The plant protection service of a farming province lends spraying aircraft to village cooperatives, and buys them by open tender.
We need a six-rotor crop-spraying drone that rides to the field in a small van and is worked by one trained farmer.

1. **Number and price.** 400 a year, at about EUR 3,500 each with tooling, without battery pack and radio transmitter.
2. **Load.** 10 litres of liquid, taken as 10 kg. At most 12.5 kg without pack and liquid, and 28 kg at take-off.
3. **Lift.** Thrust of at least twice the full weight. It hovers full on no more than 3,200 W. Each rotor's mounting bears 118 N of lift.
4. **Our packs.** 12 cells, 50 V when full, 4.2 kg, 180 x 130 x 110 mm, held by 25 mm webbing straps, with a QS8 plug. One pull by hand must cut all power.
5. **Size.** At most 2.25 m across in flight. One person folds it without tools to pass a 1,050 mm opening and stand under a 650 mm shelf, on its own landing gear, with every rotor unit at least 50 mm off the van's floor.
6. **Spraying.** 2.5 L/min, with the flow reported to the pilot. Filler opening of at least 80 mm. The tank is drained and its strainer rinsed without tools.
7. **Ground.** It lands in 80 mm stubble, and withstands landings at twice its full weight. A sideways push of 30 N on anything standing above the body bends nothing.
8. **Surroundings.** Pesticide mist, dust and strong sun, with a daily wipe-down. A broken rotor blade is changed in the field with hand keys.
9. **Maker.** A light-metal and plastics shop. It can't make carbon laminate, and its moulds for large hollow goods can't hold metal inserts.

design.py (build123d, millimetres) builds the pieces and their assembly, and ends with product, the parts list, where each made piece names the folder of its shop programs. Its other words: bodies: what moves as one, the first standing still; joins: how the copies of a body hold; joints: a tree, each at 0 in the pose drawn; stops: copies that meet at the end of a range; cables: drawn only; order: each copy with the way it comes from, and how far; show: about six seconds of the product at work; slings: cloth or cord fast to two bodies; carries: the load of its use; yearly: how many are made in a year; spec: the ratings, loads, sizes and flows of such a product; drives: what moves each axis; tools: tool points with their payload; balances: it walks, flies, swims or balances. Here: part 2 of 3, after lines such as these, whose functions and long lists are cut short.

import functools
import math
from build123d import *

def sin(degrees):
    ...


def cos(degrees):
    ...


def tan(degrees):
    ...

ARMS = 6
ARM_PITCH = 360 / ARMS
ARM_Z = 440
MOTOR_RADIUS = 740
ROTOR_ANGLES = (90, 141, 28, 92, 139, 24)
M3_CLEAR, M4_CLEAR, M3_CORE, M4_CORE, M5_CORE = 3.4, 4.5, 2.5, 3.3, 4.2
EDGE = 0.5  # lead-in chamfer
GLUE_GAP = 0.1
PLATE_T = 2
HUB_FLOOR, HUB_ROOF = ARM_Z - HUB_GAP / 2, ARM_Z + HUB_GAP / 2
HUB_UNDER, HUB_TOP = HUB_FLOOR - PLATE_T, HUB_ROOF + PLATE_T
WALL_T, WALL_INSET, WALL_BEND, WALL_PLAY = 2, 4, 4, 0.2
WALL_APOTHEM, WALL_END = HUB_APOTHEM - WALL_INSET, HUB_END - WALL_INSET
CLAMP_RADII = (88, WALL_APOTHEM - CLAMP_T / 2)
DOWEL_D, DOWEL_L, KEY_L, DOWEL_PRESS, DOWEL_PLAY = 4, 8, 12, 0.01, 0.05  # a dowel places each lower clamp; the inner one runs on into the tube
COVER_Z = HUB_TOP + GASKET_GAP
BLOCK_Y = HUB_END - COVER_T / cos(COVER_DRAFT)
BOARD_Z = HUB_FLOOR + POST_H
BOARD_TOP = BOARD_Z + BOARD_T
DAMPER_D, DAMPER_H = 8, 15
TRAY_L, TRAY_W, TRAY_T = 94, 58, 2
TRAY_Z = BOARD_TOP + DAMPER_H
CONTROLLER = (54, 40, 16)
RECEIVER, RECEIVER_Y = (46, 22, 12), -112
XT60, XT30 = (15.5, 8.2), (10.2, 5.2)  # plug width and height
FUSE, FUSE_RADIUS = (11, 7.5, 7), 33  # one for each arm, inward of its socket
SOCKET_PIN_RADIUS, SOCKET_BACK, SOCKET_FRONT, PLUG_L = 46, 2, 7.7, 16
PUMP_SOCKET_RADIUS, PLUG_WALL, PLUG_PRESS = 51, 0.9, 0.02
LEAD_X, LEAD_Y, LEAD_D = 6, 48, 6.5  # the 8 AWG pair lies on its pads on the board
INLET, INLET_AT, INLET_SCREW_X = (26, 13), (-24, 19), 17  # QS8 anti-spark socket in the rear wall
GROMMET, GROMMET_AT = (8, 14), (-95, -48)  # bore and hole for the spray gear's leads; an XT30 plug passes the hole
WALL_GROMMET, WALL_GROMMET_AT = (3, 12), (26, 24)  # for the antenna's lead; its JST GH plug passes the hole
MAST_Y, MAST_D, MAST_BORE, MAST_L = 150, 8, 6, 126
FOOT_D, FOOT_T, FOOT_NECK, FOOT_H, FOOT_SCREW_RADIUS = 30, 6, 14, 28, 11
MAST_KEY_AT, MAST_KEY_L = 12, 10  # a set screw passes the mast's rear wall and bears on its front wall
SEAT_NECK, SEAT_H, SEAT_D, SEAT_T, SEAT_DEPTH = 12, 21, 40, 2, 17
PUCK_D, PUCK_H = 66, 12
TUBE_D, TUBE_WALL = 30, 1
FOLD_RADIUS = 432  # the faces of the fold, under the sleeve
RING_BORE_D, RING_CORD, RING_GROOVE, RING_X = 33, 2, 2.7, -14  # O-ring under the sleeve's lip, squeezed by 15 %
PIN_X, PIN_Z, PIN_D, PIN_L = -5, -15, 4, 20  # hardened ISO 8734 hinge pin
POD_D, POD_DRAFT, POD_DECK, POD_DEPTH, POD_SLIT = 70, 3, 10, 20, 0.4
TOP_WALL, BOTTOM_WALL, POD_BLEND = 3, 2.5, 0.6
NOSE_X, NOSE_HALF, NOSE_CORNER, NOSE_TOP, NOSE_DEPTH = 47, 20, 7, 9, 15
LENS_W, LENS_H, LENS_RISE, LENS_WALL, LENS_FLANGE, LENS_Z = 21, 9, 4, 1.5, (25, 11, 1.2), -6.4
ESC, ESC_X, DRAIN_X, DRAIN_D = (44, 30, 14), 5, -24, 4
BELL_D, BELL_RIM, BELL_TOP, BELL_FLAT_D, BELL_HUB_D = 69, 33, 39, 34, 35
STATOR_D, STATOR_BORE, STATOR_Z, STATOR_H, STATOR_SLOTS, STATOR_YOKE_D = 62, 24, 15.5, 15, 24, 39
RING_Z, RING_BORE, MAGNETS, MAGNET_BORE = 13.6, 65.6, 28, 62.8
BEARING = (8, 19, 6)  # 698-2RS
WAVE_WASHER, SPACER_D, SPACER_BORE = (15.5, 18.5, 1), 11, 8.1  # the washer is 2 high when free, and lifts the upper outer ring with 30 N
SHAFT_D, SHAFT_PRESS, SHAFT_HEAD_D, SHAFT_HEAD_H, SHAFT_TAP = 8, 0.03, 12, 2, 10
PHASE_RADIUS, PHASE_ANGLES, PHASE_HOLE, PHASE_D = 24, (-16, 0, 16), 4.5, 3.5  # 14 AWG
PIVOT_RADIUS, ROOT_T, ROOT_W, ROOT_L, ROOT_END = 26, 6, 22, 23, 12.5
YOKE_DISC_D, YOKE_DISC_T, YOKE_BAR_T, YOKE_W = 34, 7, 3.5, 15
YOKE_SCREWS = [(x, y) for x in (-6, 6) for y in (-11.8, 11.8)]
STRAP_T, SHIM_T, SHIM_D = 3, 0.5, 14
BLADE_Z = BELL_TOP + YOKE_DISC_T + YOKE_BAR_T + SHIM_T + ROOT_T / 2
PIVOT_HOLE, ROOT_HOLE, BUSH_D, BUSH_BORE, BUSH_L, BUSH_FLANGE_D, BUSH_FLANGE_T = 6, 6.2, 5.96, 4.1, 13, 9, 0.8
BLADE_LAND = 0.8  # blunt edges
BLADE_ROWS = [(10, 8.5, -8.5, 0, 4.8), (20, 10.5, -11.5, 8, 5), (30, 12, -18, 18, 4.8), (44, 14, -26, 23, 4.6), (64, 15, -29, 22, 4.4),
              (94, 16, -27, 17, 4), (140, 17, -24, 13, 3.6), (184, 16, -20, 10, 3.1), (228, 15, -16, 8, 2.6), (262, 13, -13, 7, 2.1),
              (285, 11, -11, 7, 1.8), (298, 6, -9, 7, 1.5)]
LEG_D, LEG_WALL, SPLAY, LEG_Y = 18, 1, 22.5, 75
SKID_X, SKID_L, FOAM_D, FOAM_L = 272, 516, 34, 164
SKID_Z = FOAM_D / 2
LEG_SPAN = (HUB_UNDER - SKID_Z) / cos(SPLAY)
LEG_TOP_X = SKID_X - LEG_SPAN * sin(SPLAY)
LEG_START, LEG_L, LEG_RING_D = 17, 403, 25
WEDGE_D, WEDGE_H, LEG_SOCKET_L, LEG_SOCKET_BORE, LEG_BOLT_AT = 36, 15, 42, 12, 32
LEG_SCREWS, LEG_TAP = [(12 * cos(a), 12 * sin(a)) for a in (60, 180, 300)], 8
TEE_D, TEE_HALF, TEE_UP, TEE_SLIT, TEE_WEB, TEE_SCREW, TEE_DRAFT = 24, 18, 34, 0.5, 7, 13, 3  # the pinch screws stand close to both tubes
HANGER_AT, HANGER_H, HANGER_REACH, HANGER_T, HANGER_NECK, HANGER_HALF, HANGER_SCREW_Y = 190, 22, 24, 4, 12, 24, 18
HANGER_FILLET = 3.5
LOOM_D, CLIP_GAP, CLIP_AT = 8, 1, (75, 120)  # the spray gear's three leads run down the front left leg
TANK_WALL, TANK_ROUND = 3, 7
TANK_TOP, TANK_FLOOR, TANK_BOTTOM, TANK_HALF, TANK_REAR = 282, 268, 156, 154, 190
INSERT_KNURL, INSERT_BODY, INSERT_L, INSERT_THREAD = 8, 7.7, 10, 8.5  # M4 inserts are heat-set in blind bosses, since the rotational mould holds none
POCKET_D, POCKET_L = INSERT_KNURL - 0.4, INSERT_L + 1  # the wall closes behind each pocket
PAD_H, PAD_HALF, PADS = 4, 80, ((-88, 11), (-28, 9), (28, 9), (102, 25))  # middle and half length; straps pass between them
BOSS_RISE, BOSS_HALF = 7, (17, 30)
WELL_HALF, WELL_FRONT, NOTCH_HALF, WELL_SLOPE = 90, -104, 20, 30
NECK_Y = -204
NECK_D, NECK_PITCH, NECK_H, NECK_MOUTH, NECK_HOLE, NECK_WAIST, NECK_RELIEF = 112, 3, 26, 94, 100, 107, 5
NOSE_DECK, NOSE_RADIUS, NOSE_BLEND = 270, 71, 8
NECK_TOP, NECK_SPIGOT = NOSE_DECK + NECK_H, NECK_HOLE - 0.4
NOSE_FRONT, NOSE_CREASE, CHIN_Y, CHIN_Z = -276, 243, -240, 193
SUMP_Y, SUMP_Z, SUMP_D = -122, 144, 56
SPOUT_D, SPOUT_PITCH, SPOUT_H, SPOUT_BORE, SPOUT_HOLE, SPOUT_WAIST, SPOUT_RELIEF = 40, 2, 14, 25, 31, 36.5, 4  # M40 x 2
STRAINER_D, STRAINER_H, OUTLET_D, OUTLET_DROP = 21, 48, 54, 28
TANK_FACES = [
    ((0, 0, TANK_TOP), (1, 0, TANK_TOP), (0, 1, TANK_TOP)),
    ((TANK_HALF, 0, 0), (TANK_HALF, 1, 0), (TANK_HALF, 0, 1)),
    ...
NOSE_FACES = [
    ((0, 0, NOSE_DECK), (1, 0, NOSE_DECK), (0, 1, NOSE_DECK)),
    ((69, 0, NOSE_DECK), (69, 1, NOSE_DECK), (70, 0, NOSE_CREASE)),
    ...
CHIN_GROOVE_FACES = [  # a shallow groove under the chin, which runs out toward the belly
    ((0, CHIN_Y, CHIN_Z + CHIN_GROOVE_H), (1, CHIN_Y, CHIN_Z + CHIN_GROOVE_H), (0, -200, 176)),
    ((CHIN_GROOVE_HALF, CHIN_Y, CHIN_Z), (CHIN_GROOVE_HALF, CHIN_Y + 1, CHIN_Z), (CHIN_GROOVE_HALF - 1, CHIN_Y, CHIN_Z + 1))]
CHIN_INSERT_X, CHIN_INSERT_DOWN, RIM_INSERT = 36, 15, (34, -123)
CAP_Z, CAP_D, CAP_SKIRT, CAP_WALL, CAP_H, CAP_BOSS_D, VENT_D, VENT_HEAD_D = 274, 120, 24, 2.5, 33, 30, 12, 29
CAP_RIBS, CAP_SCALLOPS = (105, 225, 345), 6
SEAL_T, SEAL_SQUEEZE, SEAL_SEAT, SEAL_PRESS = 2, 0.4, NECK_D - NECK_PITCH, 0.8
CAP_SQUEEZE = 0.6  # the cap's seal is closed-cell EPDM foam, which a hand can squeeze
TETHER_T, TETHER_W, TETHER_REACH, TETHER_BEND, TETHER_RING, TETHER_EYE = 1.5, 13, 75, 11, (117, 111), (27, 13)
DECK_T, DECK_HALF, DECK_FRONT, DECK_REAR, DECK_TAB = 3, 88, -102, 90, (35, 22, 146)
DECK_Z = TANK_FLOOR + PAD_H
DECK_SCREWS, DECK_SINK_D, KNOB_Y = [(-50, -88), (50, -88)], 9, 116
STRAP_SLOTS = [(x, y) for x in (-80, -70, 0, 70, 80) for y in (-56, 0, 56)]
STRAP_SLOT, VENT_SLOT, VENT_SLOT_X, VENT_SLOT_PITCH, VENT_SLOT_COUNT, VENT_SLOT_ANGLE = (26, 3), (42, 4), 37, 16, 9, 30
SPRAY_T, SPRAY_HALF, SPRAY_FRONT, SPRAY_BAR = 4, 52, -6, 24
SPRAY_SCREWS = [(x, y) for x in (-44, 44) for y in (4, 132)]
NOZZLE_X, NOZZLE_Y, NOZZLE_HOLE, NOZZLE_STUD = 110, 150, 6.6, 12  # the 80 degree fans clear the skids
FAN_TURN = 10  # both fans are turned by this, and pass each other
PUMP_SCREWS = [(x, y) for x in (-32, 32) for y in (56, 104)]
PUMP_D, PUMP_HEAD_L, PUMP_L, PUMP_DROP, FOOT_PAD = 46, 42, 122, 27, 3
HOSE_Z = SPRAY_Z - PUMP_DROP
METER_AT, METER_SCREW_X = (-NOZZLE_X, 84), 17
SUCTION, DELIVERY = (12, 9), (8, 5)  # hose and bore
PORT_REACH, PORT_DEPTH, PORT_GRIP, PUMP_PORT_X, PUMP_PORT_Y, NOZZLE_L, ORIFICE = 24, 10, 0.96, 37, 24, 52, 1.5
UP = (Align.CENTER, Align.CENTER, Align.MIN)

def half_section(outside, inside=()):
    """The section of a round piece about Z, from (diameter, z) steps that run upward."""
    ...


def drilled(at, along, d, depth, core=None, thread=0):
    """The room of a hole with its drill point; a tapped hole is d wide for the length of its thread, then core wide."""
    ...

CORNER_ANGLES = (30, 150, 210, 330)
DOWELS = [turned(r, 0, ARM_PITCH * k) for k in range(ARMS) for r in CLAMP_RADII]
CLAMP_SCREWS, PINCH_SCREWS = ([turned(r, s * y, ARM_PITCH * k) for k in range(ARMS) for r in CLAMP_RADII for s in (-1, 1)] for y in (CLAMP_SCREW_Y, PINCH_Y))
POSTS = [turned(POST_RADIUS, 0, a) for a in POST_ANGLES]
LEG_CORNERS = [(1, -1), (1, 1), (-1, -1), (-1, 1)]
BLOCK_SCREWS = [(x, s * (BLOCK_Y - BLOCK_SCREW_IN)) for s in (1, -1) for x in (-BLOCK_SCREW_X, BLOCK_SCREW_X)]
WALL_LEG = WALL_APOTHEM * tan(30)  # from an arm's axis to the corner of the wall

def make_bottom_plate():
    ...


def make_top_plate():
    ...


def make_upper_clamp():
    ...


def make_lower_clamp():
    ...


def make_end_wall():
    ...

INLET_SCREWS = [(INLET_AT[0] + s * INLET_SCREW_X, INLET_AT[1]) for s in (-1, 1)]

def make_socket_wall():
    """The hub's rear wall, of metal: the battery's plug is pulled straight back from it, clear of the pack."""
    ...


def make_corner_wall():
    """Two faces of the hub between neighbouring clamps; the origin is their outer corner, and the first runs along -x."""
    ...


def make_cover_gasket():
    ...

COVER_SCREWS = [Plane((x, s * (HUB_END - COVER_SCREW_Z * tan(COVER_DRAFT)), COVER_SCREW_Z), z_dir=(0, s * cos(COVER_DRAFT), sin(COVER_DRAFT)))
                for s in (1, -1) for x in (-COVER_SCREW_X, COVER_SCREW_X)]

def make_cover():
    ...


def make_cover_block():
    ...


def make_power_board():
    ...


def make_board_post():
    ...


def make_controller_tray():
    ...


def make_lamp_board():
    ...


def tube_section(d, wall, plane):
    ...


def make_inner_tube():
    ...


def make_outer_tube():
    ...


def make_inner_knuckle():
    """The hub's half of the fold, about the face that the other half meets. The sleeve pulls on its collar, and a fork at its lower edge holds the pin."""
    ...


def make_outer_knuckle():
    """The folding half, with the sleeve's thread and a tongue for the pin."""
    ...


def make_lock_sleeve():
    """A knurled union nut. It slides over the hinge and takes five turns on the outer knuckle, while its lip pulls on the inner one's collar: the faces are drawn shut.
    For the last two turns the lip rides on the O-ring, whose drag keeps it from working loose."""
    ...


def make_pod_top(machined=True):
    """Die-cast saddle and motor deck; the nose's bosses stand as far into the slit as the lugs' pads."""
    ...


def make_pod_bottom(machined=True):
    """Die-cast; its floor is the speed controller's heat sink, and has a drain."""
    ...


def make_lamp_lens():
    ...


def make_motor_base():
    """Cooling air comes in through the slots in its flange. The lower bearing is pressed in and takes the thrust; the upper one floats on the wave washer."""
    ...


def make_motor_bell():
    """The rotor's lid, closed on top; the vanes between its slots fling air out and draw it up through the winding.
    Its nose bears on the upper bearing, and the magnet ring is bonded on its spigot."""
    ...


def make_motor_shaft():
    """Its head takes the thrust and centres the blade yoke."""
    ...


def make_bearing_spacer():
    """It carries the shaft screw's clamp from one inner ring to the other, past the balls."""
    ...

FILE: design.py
def make_stator():
    """A stack of insulated 0.2 mm electrical steel."""
    with BuildPart() as stator:
        with BuildSketch(Plane.XY.offset(STATOR_Z)):
            Circle(STATOR_D / 2)
            Circle(STATOR_D / 2 - 1.2, mode=Mode.SUBTRACT)
            with PolarLocations(STATOR_D / 2, STATOR_SLOTS, 180 / STATOR_SLOTS):
                Rectangle(4, 1.8, mode=Mode.SUBTRACT)
            with PolarLocations((STATOR_D + STATOR_YOKE_D) / 4 - 1, STATOR_SLOTS):
                Rectangle((STATOR_D - STATOR_YOKE_D) / 2 + 1, 2.4)
            Circle(STATOR_YOKE_D / 2)
            Circle(STATOR_BORE / 2 + 0.02, mode=Mode.SUBTRACT)
        extrude(amount=STATOR_H)
    return stator.part


def make_winding():
    """A coil on every tooth, linked by a ring under the stack."""
    inner, outer, overhang = STATOR_YOKE_D / 2 + 0.3, STATOR_D / 2 - 1.6, 1.6
    with BuildPart() as coil:
        with BuildSketch(Plane.YZ.offset(inner)):
            with Locations((0, STATOR_Z + STATOR_H / 2)):
                Rectangle(4.9, STATOR_H + 2 * overhang)
                Rectangle(2.4, STATOR_H, mode=Mode.SUBTRACT)
        extrude(amount=outer - inner)
    with BuildPart() as winding:
        with PolarLocations(0, STATOR_SLOTS):
            add(coil.part)
        extrude(tube_section(2 * PHASE_RADIUS + 3, 3, Plane.XY.offset(STATOR_Z - overhang - 0.4)), 1)
    return winding.part


def make_magnet_ring():
    """N42SH magnets in a low-carbon steel ring, which carries their flux from pole to pole."""
    with BuildPart() as ring:
        extrude(tube_section(BELL_D, (BELL_D - RING_BORE) / 2, Plane.XY.offset(RING_Z)), BELL_RIM - RING_Z)
        with BuildSketch(Plane.XY.offset(STATOR_Z)):
            with PolarLocations(MAGNET_BORE / 2, MAGNETS):
                Rectangle((RING_BORE - MAGNET_BORE) / 2 + 0.2, 5.8, align=(Align.MIN, Align.CENTER))
        extrude(amount=STATOR_H)
    return ring.part


def make_bearing_inner():
    with BuildPart() as ring:
        extrude(tube_section(11.5, (11.5 - BEARING[0]) / 2, Plane.XY), BEARING[2])
    return ring.part


def make_bearing_outer():
    with BuildPart() as ring:
        extrude(tube_section(BEARING[1], (BEARING[1] - 11.6) / 2, Plane.XY), BEARING[2])
        chamfer(ring.edges().filter_by(GeomType.CIRCLE).group_by(SortBy.RADIUS)[-1], 0.3)
    return ring.part


# ---------------------------------------------------------------- propellers
PIVOTS = [(PIVOT_RADIUS, 0), (-PIVOT_RADIUS, 0)]
YOKE_PILOT_D, YOKE_PILOT_H = SHAFT_HEAD_D + 0.1, SHAFT_HEAD_H + 0.5


def yoke_bar_outline():
    with BuildSketch() as outline:
        SlotCenterToCenter(2 * PIVOT_RADIUS, YOKE_W)
    return outline.sketch


def make_blade_yoke():
    with BuildPart() as yoke:
        Cylinder(YOKE_DISC_D / 2, YOKE_DISC_T, align=(Align.CENTER, Align.CENTER, Align.MIN))
        extrude(yoke_bar_outline().moved(Pos(0, 0, YOKE_DISC_T)), YOKE_BAR_T)
        Cylinder(YOKE_PILOT_D / 2, YOKE_PILOT_H, align=(Align.CENTER, Align.CENTER, Align.MIN), mode=Mode.SUBTRACT)
        with Locations(*YOKE_SCREWS):
            Hole(M3_CLEAR / 2)
        with Locations(*PIVOTS):
            Hole(PIVOT_HOLE / 2)
    return yoke.part


def make_blade_strap():
    with BuildPart() as strap:
        extrude(yoke_bar_outline(), STRAP_T)
        with Locations(*PIVOTS):
            Hole(PIVOT_HOLE / 2)
    return strap.part


BUSH_OUTSIDE = [(BUSH_FLANGE_D, -BUSH_FLANGE_T), (BUSH_FLANGE_D, 0), (BUSH_D, 0), (BUSH_D, BUSH_L - 0.3), (BUSH_D - 0.6, BUSH_L)]


def make_blade_bush():
    """It runs through yoke, root and strap and takes the blade's pull. It ends 0.5 short, so that the lock nut sets the friction."""
    with BuildPart() as bush:
        revolve(half_section(BUSH_OUTSIDE, [(BUSH_BORE, -BUSH_FLANGE_T), (BUSH_BORE, BUSH_L)]), Axis.Z)
    return bush.part


def aerofoil(row, hand):
    """Points of the upper and the lower face at one row, from the leading edge back."""
    x, lead, trail, pitch, thick = row
    chord, upper, lower = lead - trail, [], []
    for share in (0, 0.06, 0.16, 0.32, 0.5, 0.68, 0.85, 1):
        y = lead - share * chord
        fullness = share ** 0.6 * (1 - share) / (0.375 ** 0.6 * 0.625)
        middle = y * tan(pitch) + 0.1 * chord * share * (1 - share) * min(pitch / 7, 1)
        half = (BLADE_LAND + (thick - BLADE_LAND) * fullness) / 2
        upper.append(Vector(x, hand * y, middle + half))
        lower.append(Vector(x, hand * y, middle - half))
    return upper, lower


def blade_rows():
    """The rows at even steps, so that the loft keeps its shape between them."""
    curve = [Edge.make_spline([(row[0], row[k]) for row in BLADE_ROWS], parameters=[row[0] for row in BLADE_ROWS]) for k in range(1, 5)]
    first, last, count = BLADE_ROWS[0][0], BLADE_ROWS[-1][0], 28
    steps = [first + (last - first) * k / count for k in range(count + 1)]
    return [(x, *(c.geom_adaptor().Value(x).Y() for c in curve)) for x in steps]


def blade_root():
    """The eye, which holds the blade's pull of 1.7 kN at full speed."""
    tail = ROOT_END + 0.4
    with BuildPart() as root:
        with BuildSketch(Plane.XY.offset(-ROOT_T / 2)):
            with Locations(((ROOT_L - tail) / 2, 0)):
                SlotOverall(ROOT_L + tail, ROOT_W)
        extrude(amount=ROOT_T, taper=1)
        split(bisect_by=Plane.YZ.offset(-ROOT_END))  # a flat for the gate
    return root.part


@functools.cache
def blade(hand):
    """hand 1 turns anticlockwise seen from above, -1 clockwise. The origin is the pivot."""
    sections = []
    for row in blade_rows():
        upper, lower = aerofoil(row, hand)
        faces = [Edge.make_spline(points, parameters=list(range(len(points)))) for points in (upper, lower[::-1])]
        sections.append(Face(Wire([faces[0], Edge.make_line(upper[-1], lower[-1]), faces[1], Edge.make_line(lower[0], upper[0])])))
    with BuildPart() as part:
        loft(sections)
        add(blade_root())
        Hole(ROOT_HOLE / 2)
    return part.part


def make_blade_ccw():
    return blade(1)


def make_blade_cw():
    return blade(-1)


# ---------------------------------------------------------------- landing gear
LEG_SEAT = LEG_D + GLUE_GAP
WEDGE_TIP = WEDGE_D / 2 * tan(SPLAY)
LEG_SOCKET_OUTSIDE = [(LEG_RING_D - 2, -LEG_SOCKET_L), (LEG_RING_D, 1 - LEG_SOCKET_L), (LEG_RING_D, -WEDGE_H - 3), (LEG_RING_D + 6, -WEDGE_H), (WEDGE_D - 2, -WEDGE_H), (WEDGE_D, 1 - WEDGE_H), (WEDGE_D, WEDGE_TIP + 1)]
LEG_SOCKET_INSIDE = [(LEG_SEAT + 2 * EDGE, -LEG_SOCKET_L), (LEG_SEAT, EDGE - LEG_SOCKET_L), (LEG_SEAT, -LEG_START), (LEG_SOCKET_BORE, -LEG_START), (LEG_SOCKET_BORE, WEDGE_TIP + 1)]
WEDGE_FACE = Plane((0, 0, 0), x_dir=(cos(SPLAY), 0, -sin(SPLAY)), z_dir=(sin(SPLAY), 0, cos(SPLAY)))


def make_leg_socket():
    """Z runs up the leg; the slanted face lies against the bottom plate."""
    with BuildPart() as socket:
        revolve(half_section(LEG_SOCKET_OUTSIDE, LEG_SOCKET_INSIDE), Axis.Z)
        split(bisect_by=WEDGE_FACE, keep=Keep.BOTTOM)
        for at in LEG_SCREWS:
            add(drilled(WEDGE_FACE.from_local_coords(at), -WEDGE_FACE.z_dir, 4, LEG_TAP + 2, M4_CORE, LEG_TAP), mode=Mode.SUBTRACT)
        with Locations(Plane.XZ.shift_origin((0, 0, -LEG_BOLT_AT))):
            Hole(M3_CLEAR / 2)
    return socket.part


def make_leg():
    with BuildPart() as leg:
        extrude(tube_section(LEG_D, LEG_WALL, Plane.XY.offset(-LEG_START)), -LEG_L)
        with Locations(*[Plane.XZ.shift_origin((0, 0, -at)) for at in (LEG_BOLT_AT, HANGER_AT)]):
            Hole(M3_CLEAR / 2)
    return leg.part


def make_skid():
    with BuildPart() as skid:
        extrude(tube_section(LEG_D, LEG_WALL, Plane.YZ), SKID_L / 2, both=True)
    return skid.part


def make_skid_sleeve():
    with BuildPart() as sleeve:
        extrude(tube_section(FOAM_D, (FOAM_D - LEG_D) / 2, Plane.YZ), FOAM_L)
    return sleeve.part


TEE_SCREWS = [(-TEE_SCREW, TEE_SCREW), (TEE_SCREW, TEE_SCREW)]


@functools.cache
def tee_body():
    """X runs along the skid and Y up the leg."""
    with BuildPart() as limit:
        with BuildSketch(Plane.XY.offset(TEE_SLIT)):
            with Locations((0, -TEE_D)):
                Rectangle(2 * TEE_HALF, TEE_UP + TEE_D, align=(Align.CENTER, Align.MIN))
        extrude(amount=TEE_D, taper=TEE_DRAFT)
    with BuildPart() as body:
        Cylinder(TEE_D / 2, 2 * TEE_UP, rotation=(0, 90, 0))
        Cylinder(TEE_D / 2 - 0.2, 2 * TEE_UP, rotation=(-90, 0, 0), align=(Align.CENTER, Align.CENTER, Align.MIN))
        add(limit.part, mode=Mode.INTERSECT)
        with BuildSketch(Plane.XY.offset(TEE_SLIT)):
            with Locations((0, TEE_SCREW)):
                SlotCenterToCenter(2 * TEE_SCREW, 9.5)
        extrude(amount=TEE_WEB - TEE_SLIT, taper=TEE_DRAFT)
    return body.part


def make_tee_half(machined=True):
    """One hole is clear and the other tapped, so that two equal halves screw into each other."""
    with BuildPart() as tee:
        add(tee_body())
        Cylinder(LEG_D / 2, 4 * TEE_UP, rotation=(0, 90, 0), mode=Mode.SUBTRACT)
        Cylinder(LEG_D / 2, 2 * TEE_UP, rotation=(-90, 0, 0), align=(Align.CENTER, Align.CENTER, Align.MIN), mode=Mode.SUBTRACT)
        if machined:
            for at, d in zip(TEE_SCREWS, (M3_CLEAR, 3)):
                with Locations(at):
                    Hole(d / 2)
    return tee.part


def hanger_outline():
    """A ring on the leg, and a foot toward -x that lies on the tank."""
    with BuildSketch() as outline:
        with Locations((-HANGER_REACH, 0)):
            Rectangle(HANGER_T, 2 * HANGER_HALF, align=(Align.MIN, Align.CENTER))
            Rectangle(HANGER_REACH, HANGER_NECK, align=(Align.MIN, Align.CENTER))
        Circle(LEG_RING_D / 2)
        fillet([v for v in outline.vertices() if abs(abs(v.Y) - HANGER_NECK / 2) < 0.01], HANGER_FILLET)
        fillet([v for v in outline.vertices() if abs(v.Y) > HANGER_HALF - 0.01], 1.5)
    return outline.sketch


def make_tank_clamp():
    with BuildPart() as clamp:
        extrude(hanger_outline(), HANGER_H / 2, both=True)
        Hole(LEG_SEAT / 2)
        with Locations(Plane.XZ):
            Hole(M3_CLEAR / 2)
        with Locations(Plane.YZ):
            with Locations((-HANGER_SCREW_Y, 0), (HANGER_SCREW_Y, 0)):
                Hole(M4_CLEAR / 2)
    return clamp.part


def leg_place(side, end):
    """The top of a leg: z up the leg, x outward."""
    return Pos(side * LEG_TOP_X, end * LEG_Y, HUB_UNDER) * Rot(0, 0, 90 - 90 * side) * Rot(0, -SPLAY, 0)


# ---------------------------------------------------------------- tank
def facets(faces, inside, inset):
    """The convex solid round the point inside that these faces and their mirror images bound, set in by inset."""
    solid = Solid.make_box(900, 900, 600, Plane((-450, -450, -100)))
    for a, b, c in faces:
        normal = (Vector(b) - Vector(a)).cross(Vector(c) - Vector(a)).normalized()
        normal = -normal if (Vector(inside) - Vector(a)).dot(normal) > 0 else normal
        at = Vector(a) - normal * inset
        for m in (1, -1) if abs(normal.X) > 1e-6 else (1,):
            solid = solid.split(Plane((m * at.X, at.Y, at.Z), z_dir=(m * normal.X, normal.Y, normal.Z)), Keep.BOTTOM)
    return solid


def boss_plane(side, end):
    """The face of the tank that a clamp lies on."""
    return Plane(leg_place(side, end) * Pos(-HANGER_REACH, 0, -HANGER_AT) * Rot(0, 90, 0))


def tank_pad(y, half, wall):
    """A rib in the well's floor that carries the battery plate, or with wall the room inside it."""
    inset = wall * tan(45 / 2)
    with BuildPart() as pad:
        with BuildSketch(Plane((0, y, DECK_Z - wall))):
            RectangleRounded(2 * (PAD_HALF - inset), 2 * (half - inset), 8 - inset)
        extrude(amount=-PAD_H - 1, taper=-45)
        fillet(pad.faces().sort_by(Axis.Z)[-1].edges(), TANK_ROUND - 1 - wall)
    return pad.part


@functools.cache
def tank_body(wall=0):
    """The closed tank as it leaves the mould, or with wall the room inside it. All outer edges are rounded."""
    flank = boss_plane(1, 1).offset(-BOSS_RISE)
    flank = [flank.from_local_coords(p) for p in ((0, 0, 0), (1, 0, 0), (0, 1, 0))]
    lean, above = tan(WELL_SLOPE), (0, 0, TANK_TOP)
    floor = ((0, 0, TANK_FLOOR), (1, 0, TANK_FLOOR), (0, 1, TANK_FLOOR))
    bank = lambda y, way: ((0, y, TANK_FLOOR), (1, y, TANK_FLOOR), (0, y + way * lean, TANK_FLOOR + 1))
    with BuildPart() as belly:
        add(facets([*TANK_FACES, flank], (0, 0, 220), TANK_ROUND))
        add(facets([floor, bank(WELL_FRONT, -1), ((WELL_HALF, 0, TANK_FLOOR), (WELL_HALF, 1, TANK_FLOOR), (WELL_HALF + lean, 0, TANK_FLOOR + 1))], above, -TANK_ROUND), mode=Mode.SUBTRACT)
        add(facets([floor, bank(NOTCH_HALF, 1), bank(-NOTCH_HALF, -1)], above, -TANK_ROUND), mode=Mode.SUBTRACT)
        offset(amount=TANK_ROUND - wall, kind=Kind.ARC)
    with BuildPart() as nose:
        add(facets(NOSE_FACES, (0, NECK_Y, 230), TANK_ROUND))
        with Locations((0, NECK_Y, NOSE_DECK)):  # the deck round the neck falls away at 45 degrees
            Cone(NOSE_RADIUS + 150 - TANK_ROUND / cos(45), NOSE_RADIUS - TANK_ROUND / cos(45), 150, align=(Align.CENTER, Align.CENTER, Align.MAX), mode=Mode.INTERSECT)
        add(facets(CHIN_GROOVE_FACES, (0, NECK_Y, 0), -TANK_ROUND), mode=Mode.SUBTRACT)
        offset(amount=TANK_ROUND - wall, kind=Kind.ARC)
    with BuildPart() as boss:
        with BuildSketch(Plane.XY.offset(-wall)):
            RectangleRounded(*(2 * (half - 0.7 * wall) for half in BOSS_HALF), 9 - 0.7 * wall)
        extrude(amount=-BOSS_RISE - 8, taper=-20)
        fillet(boss.faces().sort_by(Axis.Z)[-1].edges(), TANK_ROUND - 1 - wall)
    with BuildPart() as sump:
        with Locations((0, SUMP_Y, SUMP_Z + TANK_ROUND)):
            Cone(SUMP_D / 2 - TANK_ROUND, SUMP_D / 2, TANK_BOTTOM - SUMP_Z, align=(Align.CENTER, Align.CENTER, Align.MIN))
        offset(amount=TANK_ROUND - wall, kind=Kind.ARC)
    with BuildPart() as body:
        add([belly.part, nose.part])
        fillet([e for e in body.edges() if all(lump.part.shell().distance_to(e @ 0.5) < 0.01 for lump in (belly, nose))], NOSE_BLEND + wall)
        add(sump.part)
        with Locations(*[boss_plane(*corner) for corner in LEG_CORNERS]):
            add(boss.part)
        add([tank_pad(y, half, wall) for y, half in PADS])
    return body.part


CHIN = Plane((0, NOSE_FRONT, NOSE_CREASE), x_dir=(1, 0, 0), z_dir=(0, CHIN_Z - NOSE_CREASE, NOSE_FRONT - CHIN_Y))
# Each insert's seat, with z out of the tank
SIDE_INSERTS = [Plane(boss_plane(*corner).location * Pos(0, y)) for corner in LEG_CORNERS for y in (-HANGER_SCREW_Y, HANGER_SCREW_Y)]
TOP_INSERTS = [Plane((x, y, DECK_Z)) for x, y in [*DECK_SCREWS, (0, KNOB_Y)]] + [Plane((s * RIM_INSERT[0], RIM_INSERT[1], TANK_TOP)) for s in (-1, 1)]
UNDER_INSERTS = [Plane((x, y, TANK_BOTTOM), z_dir=(0, 0, -1)) for x, y in SPRAY_SCREWS]
CHIN_INSERTS = [Plane(CHIN.location * Pos(s * CHIN_INSERT_X, -CHIN_INSERT_DOWN)) for s in (-1, 1)]
TANK_INSERTS = [*SIDE_INSERTS, *TOP_INSERTS, *UNDER_INSERTS, *CHIN_INSERTS]


def insert_room(wall=0):
    """An insert's cored pocket, or with wall the boss that melts on round the core."""
    with BuildPart() as room:
        with BuildSketch(Plane.XY.offset(-POCKET_L - wall)):
            Circle(POCKET_D / 2 + wall)
        extrude(amount=POCKET_L + wall / 3, taper=-3 if wall else 0)
        fillet(room.edges().sort_by(Axis.Z)[0], 1 + wall)
    return room.part


def make_tank():
    with BuildPart() as tank:
        add(tank_body())
        add(tank_body(TANK_WALL), mode=Mode.SUBTRACT)
        with Locations(*TANK_INSERTS):
            add(insert_room(TANK_WALL))
            add(insert_room(), mode=Mode.SUBTRACT)
        with Locations((0, NECK_Y, NOSE_DECK)):
            Cylinder(NECK_HOLE / 2, 4 * TANK_WALL, mode=Mode.SUBTRACT)
        with Locations((0, SUMP_Y, SUMP_Z)):
            Cylinder(SPOUT_HOLE / 2, 4 * TANK_WALL, mode=Mode.SUBTRACT)
    return tank.part


NECK_OUTSIDE = [(NECK_SPIGOT - 2, -TANK_WALL), (NECK_SPIGOT, 1 - TANK_WALL), (NECK_SPIGOT, 0), (NECK_WAIST, 0), (NECK_WAIST, NECK_RELIEF), (NECK_D, NECK_RELIEF),
                (NECK_D, NECK_H - 2.5), (NECK_D - 5, NECK_H)]


def make_filler_neck():
    """Spin-welded into the tank's deck; the tether's ring lies in the relief under its thread."""
    with BuildPart() as neck:
        revolve(half_section(NECK_OUTSIDE, [(NECK_MOUTH, -TANK_WALL), (NECK_MOUTH, NECK_H)]), Axis.Z)
    return neck.part


SPOUT_SPIGOT = SPOUT_HOLE - 0.4
SPOUT_OUTSIDE = [(SPOUT_SPIGOT - 2, -TANK_WALL), (SPOUT_SPIGOT, 1 - TANK_WALL), (SPOUT_SPIGOT, 0), (SPOUT_WAIST, 0), (SPOUT_WAIST, SPOUT_RELIEF), (SPOUT_D, SPOUT_RELIEF),
                 (SPOUT_D, SPOUT_H - 1.5), (SPOUT_D - 3, SPOUT_H)]


def make_outlet_neck():
    """Spin-welded under the sump; the outlet screws on it, over the strainer's seal."""
    with BuildPart() as neck:
        revolve(half_section(SPOUT_OUTSIDE, [(SPOUT_BORE, -TANK_WALL), (SPOUT_BORE, SPOUT_H)]), Axis.Z)
    return neck.part


CAP_SEAT = NECK_TOP - CAP_Z + SEAL_T - CAP_SQUEEZE
CAP_THREAD_L = CAP_SEAT - SEAL_T - NECK_RELIEF


@functools.cache
def cap_body():
    shoulder = CAP_SEAT + CAP_WALL
    with BuildPart() as body:
        revolve(half_section([(CAP_D, 0), (CAP_D - 1, CAP_SKIRT), (CAP_D - 5, shoulder), (NECK_MOUTH + 2, shoulder + 0.3), (CAP_BOSS_D + 2, CAP_H - 2), (CAP_BOSS_D, CAP_H)]), Axis.Z)
        with BuildPart(mode=Mode.PRIVATE) as rib:
            with BuildSketch(Plane.XZ):
                Polygon((CAP_BOSS_D / 2 - 1, CAP_H - 3), (NECK_MOUTH / 2 + 4, shoulder - 1), (NECK_MOUTH / 2, shoulder + 2.8), (CAP_BOSS_D / 2 - 1, CAP_H - 0.2), align=None)
            extrude(amount=1.2, both=True)
        with Locations(*[Rot(0, 0, a) for a in CAP_RIBS]):
            add(rib.part)
        with PolarLocations(CAP_D / 2 + 19, CAP_SCALLOPS):  # finger hollows
            Cone(20, 21, CAP_H, align=(Align.CENTER, Align.CENTER, Align.MIN), mode=Mode.SUBTRACT)
    return body.part


def make_filler_cap(machined=True):
    """Its thread is cut after moulding; the seal is pressed in behind the thread's relief."""
    bore = [(NECK_D, 0), (NECK_D, CAP_THREAD_L), (NECK_D + 0.4, CAP_THREAD_L), (NECK_D + 0.4, CAP_SEAT - SEAL_T), (SEAL_SEAT, CAP_SEAT - SEAL_T), (SEAL_SEAT, CAP_SEAT)]
    cored = [(SEAL_SEAT - 0.2, 0), (SEAL_SEAT - 0.8, CAP_SEAT)]
    with BuildPart() as cap:
        add(cap_body())
        revolve(half_section([*(bore if machined else cored), (NECK_MOUTH, CAP_SEAT), (CAP_BOSS_D, CAP_H - 2 - CAP_WALL), (CAP_BOSS_D - 5, CAP_H - 3), (VENT_D, CAP_H - 3), (VENT_D, CAP_H)]), Axis.Z, mode=Mode.SUBTRACT)
    return cap.part


def seal_outline():
    return tube_section(SEAL_SEAT + SEAL_PRESS, (SEAL_SEAT - NECK_MOUTH) / 2, Plane.XY)


def make_cap_seal():
    with BuildPart() as seal:
        extrude(seal_outline(), SEAL_T)
    return seal.part


TETHER_RISE = CAP_Z + CAP_H + 0.1 - NOSE_DECK  # from the underside of the ring to that of the eye


def make_cap_tether():
    """A ring under the neck's thread and an eye under the vent, joined by a strap that runs along +x."""
    top, outer = TETHER_RISE + TETHER_T, TETHER_BEND + TETHER_T
    with BuildPart() as tether:
        with BuildSketch(Plane.XZ) as strap:
            Rectangle(TETHER_REACH, top, align=(Align.MIN, Align.MIN))
            fillet(strap.vertices().group_by(Axis.X)[-1], outer)
            with BuildSketch(mode=Mode.PRIVATE) as inside:
                with Locations((0, TETHER_T)):
                    Rectangle(TETHER_REACH - TETHER_T, top - 2 * TETHER_T, align=(Align.MIN, Align.MIN))
                fillet(inside.vertices().group_by(Axis.X)[-1], TETHER_BEND)
            add(inside.sketch, mode=Mode.SUBTRACT)
        extrude(amount=TETHER_W / 2, both=True)
        for z, (outside, hole) in ((0, TETHER_RING), (TETHER_RISE, TETHER_EYE)):
            with Locations((0, 0, z + TETHER_T / 2)):
                Cylinder(outside / 2, TETHER_T)
                Cylinder(hole / 2, TETHER_T, mode=Mode.SUBTRACT)
    return tether.part


VENT_SLOTS = [(s * VENT_SLOT_X, (k - (VENT_SLOT_COUNT - 1) / 2) * VENT_SLOT_PITCH, s * VENT_SLOT_ANGLE) for s in (-1, 1) for k in range(VENT_SLOT_COUNT)]


def deck_outline():
    root, tip, end = DECK_TAB
    half = [(DECK_HALF, DECK_FRONT), (DECK_HALF, DECK_REAR), (root, DECK_REAR), (tip, end)]
    with BuildSketch() as outline:
        Polygon(*half, *[(-x, y) for x, y in half[::-1]], align=None)
        fillet(outline.vertices().group_by(Axis.Y)[-1], 12)
        fillet([v for v in outline.vertices() if v.Y < DECK_REAR + 0.01], 5)
    return outline.sketch


def make_battery_plate():
    with BuildPart() as plate:
        extrude(deck_outline(), DECK_T)
        with BuildSketch():
            with Locations(*STRAP_SLOTS):
                SlotOverall(*STRAP_SLOT, rotation=90)
            with Locations(*[Location((x, y), angle) for x, y, angle in VENT_SLOTS]):
                SlotOverall(*VENT_SLOT)
            with Locations((0, KNOB_Y)):
                Circle(M4_CLEAR / 2)
        extrude(amount=DECK_T, mode=Mode.SUBTRACT)
        with Locations(*[(x, y, DECK_T) for x, y in DECK_SCREWS]):
            CounterSinkHole(M4_CLEAR / 2, DECK_SINK_D / 2, counter_sink_angle=90)
    return plate.part


METER_SCREWS = [(METER_AT[0] + s * METER_SCREW_X, METER_AT[1]) for s in (-1, 1)]
NOZZLES = [(-NOZZLE_X, NOZZLE_Y), (NOZZLE_X, NOZZLE_Y)]


def pump_plate_outline():
    """A frame for the pump, a tab for the flow meter and a cross bar for the nozzles."""
    with BuildSketch() as outline:
        with Locations((0, SPRAY_FRONT)):
            Rectangle(2 * SPRAY_HALF, NOZZLE_Y - SPRAY_FRONT, align=(Align.CENTER, Align.MIN))
        with Locations((0, NOZZLE_Y)):
            Rectangle(2 * NOZZLE_X + SPRAY_BAR, SPRAY_BAR)
        with Locations((METER_AT[0] - METER_SCREW_X - 7, METER_AT[1])):
            Rectangle(-METER_AT[0], SPRAY_BAR, align=(Align.MIN, Align.CENTER))
        with Locations((0, NOZZLE_Y / 2)):
            Rectangle(PUMP_D, NOZZLE_Y - SPRAY_BAR - 10, mode=Mode.SUBTRACT)
        fillet(outline.vertices(), 3)
    return outline.sketch


def make_pump_plate():
    with BuildPart() as plate:
        extrude(pump_plate_outline(), SPRAY_T)
        for d, places in ((M4_CLEAR, SPRAY_SCREWS), (NOZZLE_HOLE, NOZZLES), (3, [*PUMP_SCREWS, *METER_SCREWS])):
            with Locations(*places):
                Hole(d / 2)
    return plate.part

# ---------------------------------------------------------------- bought parts
BUTTON_HEADS = {3: (5.7, 1.65, 2), 4: (7.6, 2.2, 2.5), 5: (9.5, 2.75, 3)}  # ISO 7380: head, height, key
LOCK_NUTS = {3: (5.5, 2.4, 4), 4: (7, 3.2, 5), 6: (10, 5.2, 7)}  # ISO 10511: flats, hexagon, height


def round_part(outside, inside=()):
    with BuildPart() as part:
        revolve(half_section(outside, inside), Axis.Z)
    return part.part


@functools.cache
def make_button_screw(d, length):
    head, high, key = BUTTON_HEADS[d]
    with BuildPart() as screw:
        revolve(half_section([(0.76 * d, -length), (d, 0.12 * d - length), (d, 0), (head, 0), (head, 0.15 * high), (0.91 * head, 0.4 * high), (0.5 * head, high)]), Axis.Z)
        with BuildSketch(Plane.XY.offset(high)):
            RegularPolygon(key / 2, 6, major_radius=False)
        extrude(amount=-0.6 * high, mode=Mode.SUBTRACT)
    return screw.part


def make_cap_screw(length):
    """ISO 4762 M3."""
    with BuildPart() as screw:
        revolve(half_section([(2.3, -length), (3, 0.36 - length), (3, 0), (5.5, 0), (5.5, 2.7), (5, 3)]), Axis.Z)
        with BuildSketch(Plane.XY.offset(3)):
            RegularPolygon(2.5 / 2, 6, major_radius=False)
        extrude(amount=-1.65, mode=Mode.SUBTRACT)
    return screw.part


def make_sunk_screw(length):
    """ISO 10642 M4."""
    with BuildPart() as screw:
        revolve(half_section([(3.2, -length), (4, 0.4 - length), (4, -2.48), (8.96, 0)]), Axis.Z)
        with BuildSketch():
            RegularPolygon(2.5 / 2, 6, major_radius=False)
        extrude(amount=-1.76, mode=Mode.SUBTRACT)
    return screw.part


def make_set_screw(length):
    """ISO 4026 M3."""
    with BuildPart() as screw:
        revolve(half_section([(2.3, -length), (3, 0.36 - length), (3, 0)]), Axis.Z)
        with BuildSketch():
            RegularPolygon(1.5 / 2, 6, major_radius=False)
        extrude(amount=-1.56, mode=Mode.SUBTRACT)
    return screw.part


@functools.cache
def make_lock_nut(d):
    flats, hexagon, high = LOCK_NUTS[d]
    with BuildPart() as nut:
        with BuildSketch():
            RegularPolygon(flats / 2, 6, major_radius=False)
        extrude(amount=hexagon)
        revolve(half_section([(0.94 * flats, hexagon), (0.8 * flats, high)]), Axis.Z)
        Hole(d / 2)
    return nut.part


def make_washer(bore, outside, thick):
    return round_part([(outside, 0), (outside, thick)], [(bore, 0), (bore, thick)])


def make_pin(d, length):
    return round_part([(d - 0.8, 0), (d, 0.4), (d, length - 0.4), (d - 0.8, length)])


def make_sleeve_ring():
    with BuildPart() as ring:
        Torus((RING_BORE_D + RING_CORD) / 2, RING_CORD / 2)
    return ring.part


def make_box(size, corner=2):
    """A potted or cased electronic unit, standing on z = 0."""
    with BuildPart() as box:
        with BuildSketch():
            RectangleRounded(*size[:2], corner)
        extrude(amount=size[2])
        chamfer(box.faces().sort_by(Axis.Z)[-1].edges(), 1)
    return box.part


def make_antenna():
    return round_part([(PUCK_D - 10, 0), (PUCK_D, 2), (PUCK_D, 6), (PUCK_D - 8, PUCK_H - 2), (PUCK_D - 22, PUCK_H)])


def make_damper():
    """Rubber bobbin with an M3 stud below and an M3 socket above."""
    return round_part([(3, -8), (3, 0), (DAMPER_D, 0), (DAMPER_D, 2), (DAMPER_D - 2, DAMPER_H / 2), (DAMPER_D, DAMPER_H - 2), (DAMPER_D, DAMPER_H)],
                      [(0, -8), (0, DAMPER_H - 5), (3, DAMPER_H - 5), (3, DAMPER_H)])


def make_grommet(bore, hole):
    """It is slit along one side, and goes round its leads once their plugs have passed the hole; the slit lies shut"""
    return round_part([(hole - 1, -2.5), (hole + 1.5, 0), (hole, 0), (hole, PLATE_T), (hole + 4, PLATE_T), (hole + 4, PLATE_T + 1.5)], [(bore, -2.5), (bore, PLATE_T + 1.5)])


def make_tube_bush():
    """It keeps the leads off the tube's edge, and passes through the clamps with the tube."""
    grip = TUBE_D - 2 * TUBE_WALL + 0.6
    return round_part([(grip - 2, -7), (grip, -5), (grip, 0), (TUBE_D - 0.4, 0), (TUBE_D - 0.4, 1.5)], [(23, -7), (23, 0.5), (25, 1.5)])


def clip_reach(tube, lead):
    return (tube + lead) / 2 + CLIP_GAP


def make_cable_clip(tube, lead):
    """It grips a tube about Z, and holds the leads on the side toward -y."""
    with BuildPart() as clip:
        with BuildSketch():
            Circle(tube / 2 + CLIP_GAP)
            with Locations((0, -clip_reach(tube, lead))):
                Circle(lead / 2 + 1.5)
                Circle(lead / 2, mode=Mode.SUBTRACT)
            Circle(tube / 2, mode=Mode.SUBTRACT)
        extrude(amount=2.5, both=True)
    return clip.part


def keyed_section(size, x, inset=0):
    """The outline of an XT plug across X. Its minus side is bevelled as the key: toward -y on the XT60 board socket, toward +y on the XT30."""
    with BuildSketch(Plane.YZ.offset(x)) as section:
        with Locations((0, size[1] / 2)):
            Rectangle(size[0] - 2 * inset, size[1] - 2 * inset)
        chamfer(section.vertices().group_by(Axis.X)[0 if size == XT60 else -1], size[1] / 4)
    return section.sketch


def make_socket(size):
    """Board socket; the origin lies between its solder pins, and its nose points along +x."""
    with BuildPart() as socket:
        extrude(keyed_section(size, -SOCKET_BACK), SOCKET_BACK + SOCKET_FRONT)
        extrude(keyed_section(size, SOCKET_FRONT, PLUG_WALL), 7)
    return socket.part


def make_plug(size):
    with BuildPart() as plug:
        extrude(keyed_section(size, SOCKET_FRONT), PLUG_L)
        extrude(keyed_section(size, SOCKET_FRONT, PLUG_WALL + PLUG_PRESS), 7.5, mode=Mode.SUBTRACT)
    return plug.part


def make_battery_socket():
    """Its flange lies outside the wall, at z = 0."""
    with BuildPart() as socket:
        with BuildSketch(Plane.XY.offset(-10)):
            RectangleRounded(*INLET, 3)
        extrude(amount=26)
        with BuildSketch():
            SlotOverall(2 * INLET_SCREW_X + 9, INLET[1] + 3)
            with Locations((-INLET_SCREW_X, 0), (INLET_SCREW_X, 0)):
                Circle(M3_CLEAR / 2, mode=Mode.SUBTRACT)
        extrude(amount=-2)
        with Locations((-LEAD_X, 0, -10), (LEAD_X, 0, -10)):
            Cylinder(4, 14, align=UP, mode=Mode.SUBTRACT)
    return socket.part


def make_skid_plug():
    ribs = LEG_D - 2 * LEG_WALL + 0.6
    return round_part([(ribs - 2, -12), (ribs, -10), (ribs, 0), (LEG_D + 4, 0), (LEG_D + 4, 1.5), (LEG_D, 3)], [(11, -12), (11, 0), (0, 0), (0, 3)])


def make_tank_insert():
    """Pressed in hot until its face is flush. The melt keys into its two opposed knurls, which aren't drawn"""
    return round_part([(POCKET_D - 1, -INSERT_L), (INSERT_BODY, 1 - INSERT_L), (INSERT_BODY, 0)], [(0, -INSERT_L), (0, -INSERT_THREAD), (4, -INSERT_THREAD), (4, 0)])


def make_knob():
    return round_part([(4, -10), (4, 0), (10, 0), (10, 4), (17, 5), (17, 11), (14, 13)])


def make_vent():
    lift = TETHER_T + 0.4
    return round_part([(VENT_D - 2, -6), (VENT_D + 1.5, -3), (VENT_D + 0.4, -3), (VENT_D + 0.4, 0), (TETHER_EYE[1] - 0.3, 0), (TETHER_EYE[1] - 0.3, lift), (VENT_HEAD_D, lift), (VENT_HEAD_D, lift + 2), (VENT_HEAD_D - 5, lift + 3.5)],
                      [(6, -6), (6, lift), (0, lift), (0, lift + 3.5)])


def hose_port(seat, hose, reach=PORT_REACH):
    """The boss of a push-in port that points along seat's z, and its room: a socket that grips the hose, and the passage behind it."""
    d, bore = hose
    boss = round_part([(d + 5, 0), (d + 5, reach)])
    room = round_part([(bore, -bore / 2), (bore, reach - PORT_DEPTH), (PORT_GRIP * d, reach - PORT_DEPTH), (PORT_GRIP * d, reach - 1), (d + 1, reach)])
    return boss.moved(seat.location), room.moved(seat.location)


def add_ports(body, *ports):
    with BuildPart() as ported:
        add([body, *[boss for boss, _ in ports]])
        add([room for _, room in ports], mode=Mode.SUBTRACT)
    return ported.part


STRAINER_Z = -SPOUT_H - SEAL_T + SEAL_SQUEEZE  # under the sump, as are the outlet's heights
OUTLET_THREAD = (-SPOUT_RELIEF + 1, -SPOUT_H)


def make_strainer():
    """A sealing washer with a thimble that stands up into the sump. The 50-mesh gauze over its windows, 0.3 mm clear, isn't drawn"""
    with BuildPart() as strainer:
        revolve(half_section([(SPOUT_D - 2, 0), (SPOUT_D - 2, SEAL_T), (STRAINER_D, SEAL_T), (STRAINER_D, STRAINER_H)],
                             [(STRAINER_D - 4, 0), (STRAINER_D - 4, STRAINER_H - 2), (0, STRAINER_H - 2), (0, STRAINER_H)]), Axis.Z)
        with Locations(*[Location((0, 0, STRAINER_H / 2), (0, 0, a)) for a in (0, 90)]):
            Box(2 * STRAINER_D, STRAINER_D / 2, STRAINER_H - 8, mode=Mode.SUBTRACT)
    return strainer.part


def make_outlet():
    """A screw cap with a swivel elbow, whose port points along +y. It comes off by hand, to drain the tank and rinse the strainer."""
    rim, floor = OUTLET_THREAD[0], STRAINER_Z - 3
    with BuildPart() as cap:
        revolve(half_section([(16, -OUTLET_DROP - 9), (24, -OUTLET_DROP - 5), (24, floor), (OUTLET_D - 8, floor), (OUTLET_D, floor + 4), (OUTLET_D, rim)]), Axis.Z)
        with PolarLocations(OUTLET_D / 2 + 3, 10):  # finger hollows
            Cylinder(5, 2 * OUTLET_DROP, mode=Mode.SUBTRACT)
    with BuildPart() as outlet:
        add(add_ports(cap.part, hose_port(Plane((0, 0, -OUTLET_DROP), z_dir=(0, 1, 0)), SUCTION)))
        revolve(half_section([(11, -OUTLET_DROP - 5), (11, STRAINER_Z), (SPOUT_D, STRAINER_Z), (SPOUT_D, rim)]), Axis.Z, mode=Mode.SUBTRACT)
    return outlet.part


PUMP_AXIS = Plane((0, 0, -PUMP_DROP), z_dir=(0, 1, 0))


def make_pump():
    """It hangs under z = 0: head in front with the inlet, outlet toward -x, motor behind. Its valves lie between the two passages."""
    with BuildPart() as pump:
        with BuildSketch(PUMP_AXIS):
            RectangleRounded(PUMP_D + 4, PUMP_D + 4, 12)
        extrude(amount=PUMP_HEAD_L)
        with Locations(PUMP_AXIS):
            Cylinder(PUMP_D / 2, PUMP_L, align=UP)
        for y in sorted({y for _, y in PUMP_SCREWS}):
            with Locations((0, y, 0)):
                Box(2 * PUMP_SCREWS[-1][0] + 10, 12, FOOT_PAD, align=(Align.CENTER, Align.CENTER, Align.MAX))
                Box(20, 12, 10, align=(Align.CENTER, Align.CENTER, Align.MAX))
        with Locations(*PUMP_SCREWS):
            Hole(M3_CLEAR / 2)
        with Locations(PUMP_AXIS.offset(PUMP_L - 30)):
            Cylinder(18.3, 30, align=UP, mode=Mode.SUBTRACT)
    return add_ports(pump.part, hose_port(Plane((0, PORT_DEPTH, -PUMP_DROP), z_dir=(0, -1, 0)), SUCTION),
                     hose_port(Plane((0, PUMP_PORT_Y, -PUMP_DROP), z_dir=(-1, 0, 0)), DELIVERY, PUMP_PORT_X))


def make_pump_rotor():
    return round_part([(36, 0), (36, 32), (32, 34)])


def make_flow_meter():
    with BuildPart() as meter:
        revolve(half_section([(26, -PUMP_DROP - 8), (26, 0)]), Axis.Z)
        with BuildSketch():
            SlotCenterToCenter(2 * METER_SCREW_X, 10)
            with Locations((-METER_SCREW_X, 0), (METER_SCREW_X, 0)):
                Circle(M3_CLEAR / 2, mode=Mode.SUBTRACT)
        extrude(amount=-FOOT_PAD)
    return add_ports(meter.part, *[hose_port(Plane((0, 0, -PUMP_DROP), z_dir=(0, s, 0)), DELIVERY) for s in (-1, 1)])


def make_nozzle(*ports):
    """Body with an M6 stud, drip stop, bayonet cap and a tip whose fan spreads nearly along x; the ports point these ways."""
    with BuildPart() as body:
        revolve(half_section([(8, -NOZZLE_L), (11, -48), (22, -48), (24, -38), (17, -36), (17, -4), (20, -4), (20, 0), (6, 0), (6, NOZZLE_STUD)]), Axis.Z)
        with Locations(Plane((0, 0, -18), z_dir=(0, 1, 0))):
            Cylinder(8, 20, align=UP)
    with BuildPart() as nozzle:
        add(add_ports(body.part, *[hose_port(Plane((0, 0, -PUMP_DROP), z_dir=way), DELIVERY) for way in ports]))
        revolve(half_section([(ORIFICE, -NOZZLE_L), (ORIFICE, 3 - NOZZLE_L), (4, 5 - NOZZLE_L), (4, -PUMP_DROP)]), Axis.Z, mode=Mode.SUBTRACT)
        with Locations(Location((0, 0, -NOZZLE_L), (0, 0, FAN_TURN))):
            Box(12, 1, 3, mode=Mode.SUBTRACT)
    return nozzle.part


def make_hose(hose, *corners):
    """It runs through these points, from the floor of one port to that of the next."""
    with BuildPart() as tube:
        with BuildLine() as path:
            FilletPolyline(*corners, radius=3 * hose[0]) if corners[2:] else Line(*corners)
        sweep(tube_section(hose[0], (hose[0] - hose[1]) / 2, Plane(path.line @ 0, z_dir=path.line % 0)), path.line)
    return tube.part


PORT_FLOOR = PORT_REACH - PORT_DEPTH


def make_suction_hose():
    start, end, low, straight = SUMP_Y + PORT_FLOOR, PORT_DEPTH - PORT_FLOOR, SUMP_Z - OUTLET_DROP - HOSE_Z, 2.5 * PORT_DEPTH
    return make_hose(SUCTION, (0, start, low), (0, start + straight, low), (0, end - straight, 0), (0, end, 0))


def make_meter_hose():
    return make_hose(DELIVERY, (PORT_DEPTH - PUMP_PORT_X, PUMP_PORT_Y), (METER_AT[0], PUMP_PORT_Y), (METER_AT[0], METER_AT[1] - PORT_FLOOR))


def make_feed_hose():
    return make_hose(DELIVERY, (METER_AT[0], METER_AT[1] + PORT_FLOOR), (-NOZZLE_X, NOZZLE_Y - PORT_FLOOR))


def make_cross_hose():
    return make_hose(DELIVERY, (PORT_FLOOR - NOZZLE_X, NOZZLE_Y), (NOZZLE_X - PORT_FLOOR, NOZZLE_Y))


# ---------------------------------------------------------------- places
FLIP = Rot(180, 0, 0)
ARM = [Pos(0, 0, ARM_Z) * Rot(0, 0, ARM_PITCH * k) for k in range(ARMS)]
FOLD = [arm * Pos(FOLD_RADIUS, 0, 0) for arm in ARM]
POD = [arm * Pos(MOTOR_RADIUS, 0, 0) for arm in ARM]
ROTOR = [pod * Rot(0, 0, angle - ARM_PITCH * k) for k, (pod, angle) in enumerate(zip(POD, ROTOR_ANGLES))]
PIVOT = [rotor * Rot(0, 0, turn) * Pos(PIVOT_RADIUS, 0, BLADE_Z) for rotor in ROTOR for turn in (0, 180)]
LENS = Pos(NOSE_X - BOTTOM_WALL + (LENS_Z + POD_SLIT) * tan(POD_DRAFT), 0, LENS_Z) * Rot(0, 90 + POD_DRAFT, 0) * Rot(0, 0, 90)
LEG = [leg_place(*corner) for corner in LEG_CORNERS]
LEAD_LEG = LEG[LEG_CORNERS.index((-1, -1))]
TEE = [leg * Pos(0, 0, -LEG_SPAN) * Rot(0, 0, turn) * Rot(90, 0, 0) for leg in LEG for turn in (90, 270)]
SKID = [Pos(side * SKID_X, 0, SKID_Z) * Rot(0, 0, turn) for side in (1, -1) for turn in (-90, 90)]
SOCKET = [Pos(0, 0, BOARD_TOP) * Rot(0, 0, ARM_PITCH * k) * Pos(SOCKET_PIN_RADIUS, 0, 0) for k in range(ARMS)]
PUMP_SOCKET = Pos(0, -PUMP_SOCKET_RADIUS, BOARD_TOP) * Rot(0, 0, -90)
CAP, SUMP = Pos(0, NECK_Y, CAP_Z), Pos(0, SUMP_Y, SUMP_Z)
REAR_WALL = Pos(0, WALL_END, HUB_FLOOR) * Rot(90, 0, 0)
MAST_Z = HUB_FLOOR + FOOT_T
SEAT_Z = MAST_Z + MAST_L - SEAT_DEPTH
MAST_KEY_TOP = MAST_KEY_L - math.sqrt((MAST_BORE / 2) ** 2 - (2.3 / 2) ** 2)  # the rim of its tip meets the bore
CLAMP_FACE = ROOT_T / 2 + SHIM_T
CROSS_BOLTS = [leg * Pos(0, 0, -at) * Rot(-90 * side * end, 0, 0) for at in (LEG_BOLT_AT, HANGER_AT) for leg, (side, end) in zip(LEG, LEG_CORNERS)]

if __name__ == "__main__":
    upper_clamp, lower_clamp, corner_wall, end_wall, cover_block = make_upper_clamp(), make_lower_clamp(), make_corner_wall(), make_end_wall(), make_cover_block()
    post, damper, arm_socket, arm_plug, arm_fuse = make_board_post(), make_damper(), make_socket(XT60), make_plug(XT60), make_box(FUSE)
    dowel, key_pin, sleeve_ring = make_pin(DOWEL_D, DOWEL_L), make_pin(DOWEL_D, KEY_L), make_sleeve_ring()
    inner_tube, outer_tube, inner_knuckle, outer_knuckle = make_inner_tube(), make_outer_tube(), make_inner_knuckle(), make_outer_knuckle()
    sleeve, pin, stop_screw, tube_bush = make_lock_sleeve(), make_pin(PIN_D, PIN_L), make_cap_screw(5), make_tube_bush()
    pod_top, pod_bottom, lens, lamp_board, esc = make_pod_top(), make_pod_bottom(), make_lamp_lens(), make_lamp_board(), make_box(ESC, 3)
    base, bell, shaft, stator, winding, magnet_ring = make_motor_base(), make_motor_bell(), make_motor_shaft(), make_stator(), make_winding(), make_magnet_ring()
    inner_ring, outer_ring, shaft_washer = make_bearing_inner(), make_bearing_outer(), make_washer(5.3, 10, 1)
    spacer, wave_washer = make_bearing_spacer(), make_washer(*WAVE_WASHER)
    yoke, strap, bush, shim = make_blade_yoke(), make_blade_strap(), make_blade_bush(), make_washer(ROOT_HOLE, SHIM_D, SHIM_T)
    leg_socket, leg, skid, foam, skid_plug, tee, tank_clamp = make_leg_socket(), make_leg(), make_skid(), make_skid_sleeve(), make_skid_plug(), make_tee_half(), make_tank_clamp()
    insert, pinch_screw, deck_screw = make_tank_insert(), make_cap_screw(30), make_sunk_screw(10)
    screw, nut = make_button_screw, make_lock_nut
    assembly = Compound(children=[
        Pos(0, 0, HUB_UNDER) * make_bottom_plate(),  # Bottom plate-1
        Pos(0, 0, HUB_ROOF) * make_top_plate(),  # Top plate-1
        *[arm * Pos(r, 0, 0) * Rot(0, 0, 90) * Rot(-90, 0, 0) * lower_clamp for arm in ARM for r in CLAMP_RADII],  # Lower clamp
        *[arm * Pos(r, 0, 0) * Rot(0, 0, 90) * Rot(90, 0, 0) * upper_clamp for arm in ARM for r in CLAMP_RADII],  # Upper clamp
        *[Pos(x, y, HUB_UNDER) * key_pin for x, y in DOWELS[::2]],  # Key pin
        *[Pos(x, y, HUB_UNDER) * dowel for x, y in DOWELS[1::2]],  # Clamp dowel
        *[Pos(x, y, HUB_UNDER) * FLIP * screw(4, 8) for x, y in CLAMP_SCREWS],  # Bottom screw
        *[Pos(x, y, HUB_TOP) * screw(4, 8) for x, y in CLAMP_SCREWS],  # Top screw
        *[Pos(x, y, HUB_ROOF) * pinch_screw for x, y in PINCH_SCREWS],  # Pinch screw
        *[Rot(0, 0, a + 30) * Pos(WALL_APOTHEM, -WALL_LEG, HUB_FLOOR) * Rot(0, 0, -90) * Rot(90, 0, 0) * corner_wall for a in CORNER_ANGLES],  # Corner wall
        Rot(0, 0, 180) * REAR_WALL * end_wall,  # End wall-1
        REAR_WALL * make_socket_wall(),  # Socket wall-1
        Pos(0, 0, HUB_TOP) * make_cover_gasket(),  # Cover gasket-1
        *[Rot(0, 0, a) * Pos(0, BLOCK_Y, HUB_TOP) * cover_block for a in (0, 180)],  # Cover block
        *[Pos(x, y, HUB_ROOF) * FLIP * screw(3, 8) for x, y in BLOCK_SCREWS],  # Block screw
        Pos(0, 0, COVER_Z) * make_cover(),  # Cover-1
        *[Pos(0, 0, COVER_Z) * seat.location * screw(3, 8) for seat in COVER_SCREWS],  # Cover screw
        *[Pos(x, y, HUB_FLOOR) * post for x, y in POSTS],  # Board post
        *[Pos(x, y, HUB_UNDER) * FLIP * screw(3, 8) for x, y in POSTS],  # Post screw
        Pos(0, 0, BOARD_Z) * make_power_board(),  # Power board-1
        *[place * arm_socket for place in SOCKET],  # Arm socket
        *[place * arm_plug for place in SOCKET],  # Arm plug
        *[place * Pos(FUSE_RADIUS - SOCKET_PIN_RADIUS, 0, 0) * arm_fuse for place in SOCKET],  # Arm fuse
        PUMP_SOCKET * make_socket(XT30),  # Pump socket-1
        PUMP_SOCKET * make_plug(XT30),  # Pump plug-1
        *[Pos(x, y, BOARD_TOP) * damper for x, y in POSTS],  # Damper
        Pos(0, 0, TRAY_Z) * make_controller_tray(),  # Controller tray-1
        *[Pos(x, y, TRAY_Z + TRAY_T) * screw(3, 6) for x, y in POSTS],  # Tray screw
        Pos(0, 0, TRAY_Z + TRAY_T) * make_box(CONTROLLER),  # Flight controller-1
        Pos(0, RECEIVER_Y, HUB_FLOOR) * make_box(RECEIVER),  # Receiver-1
        REAR_WALL * Pos(*INLET_AT) * make_battery_socket(),  # Battery socket-1
        *[REAR_WALL * Pos(x, y, -2) * FLIP * screw(3, 10) for x, y in INLET_SCREWS],  # Socket screw
        *[REAR_WALL * Pos(x, y, WALL_T) * Rot(0, 0, 90) * nut(3) for x, y in INLET_SCREWS],  # Socket nut
        Pos(*GROMMET_AT, HUB_UNDER) * make_grommet(*GROMMET),  # Grommet-1
        REAR_WALL * Pos(*WALL_GROMMET_AT, WALL_T) * FLIP * make_grommet(*WALL_GROMMET),  # Wall grommet-1
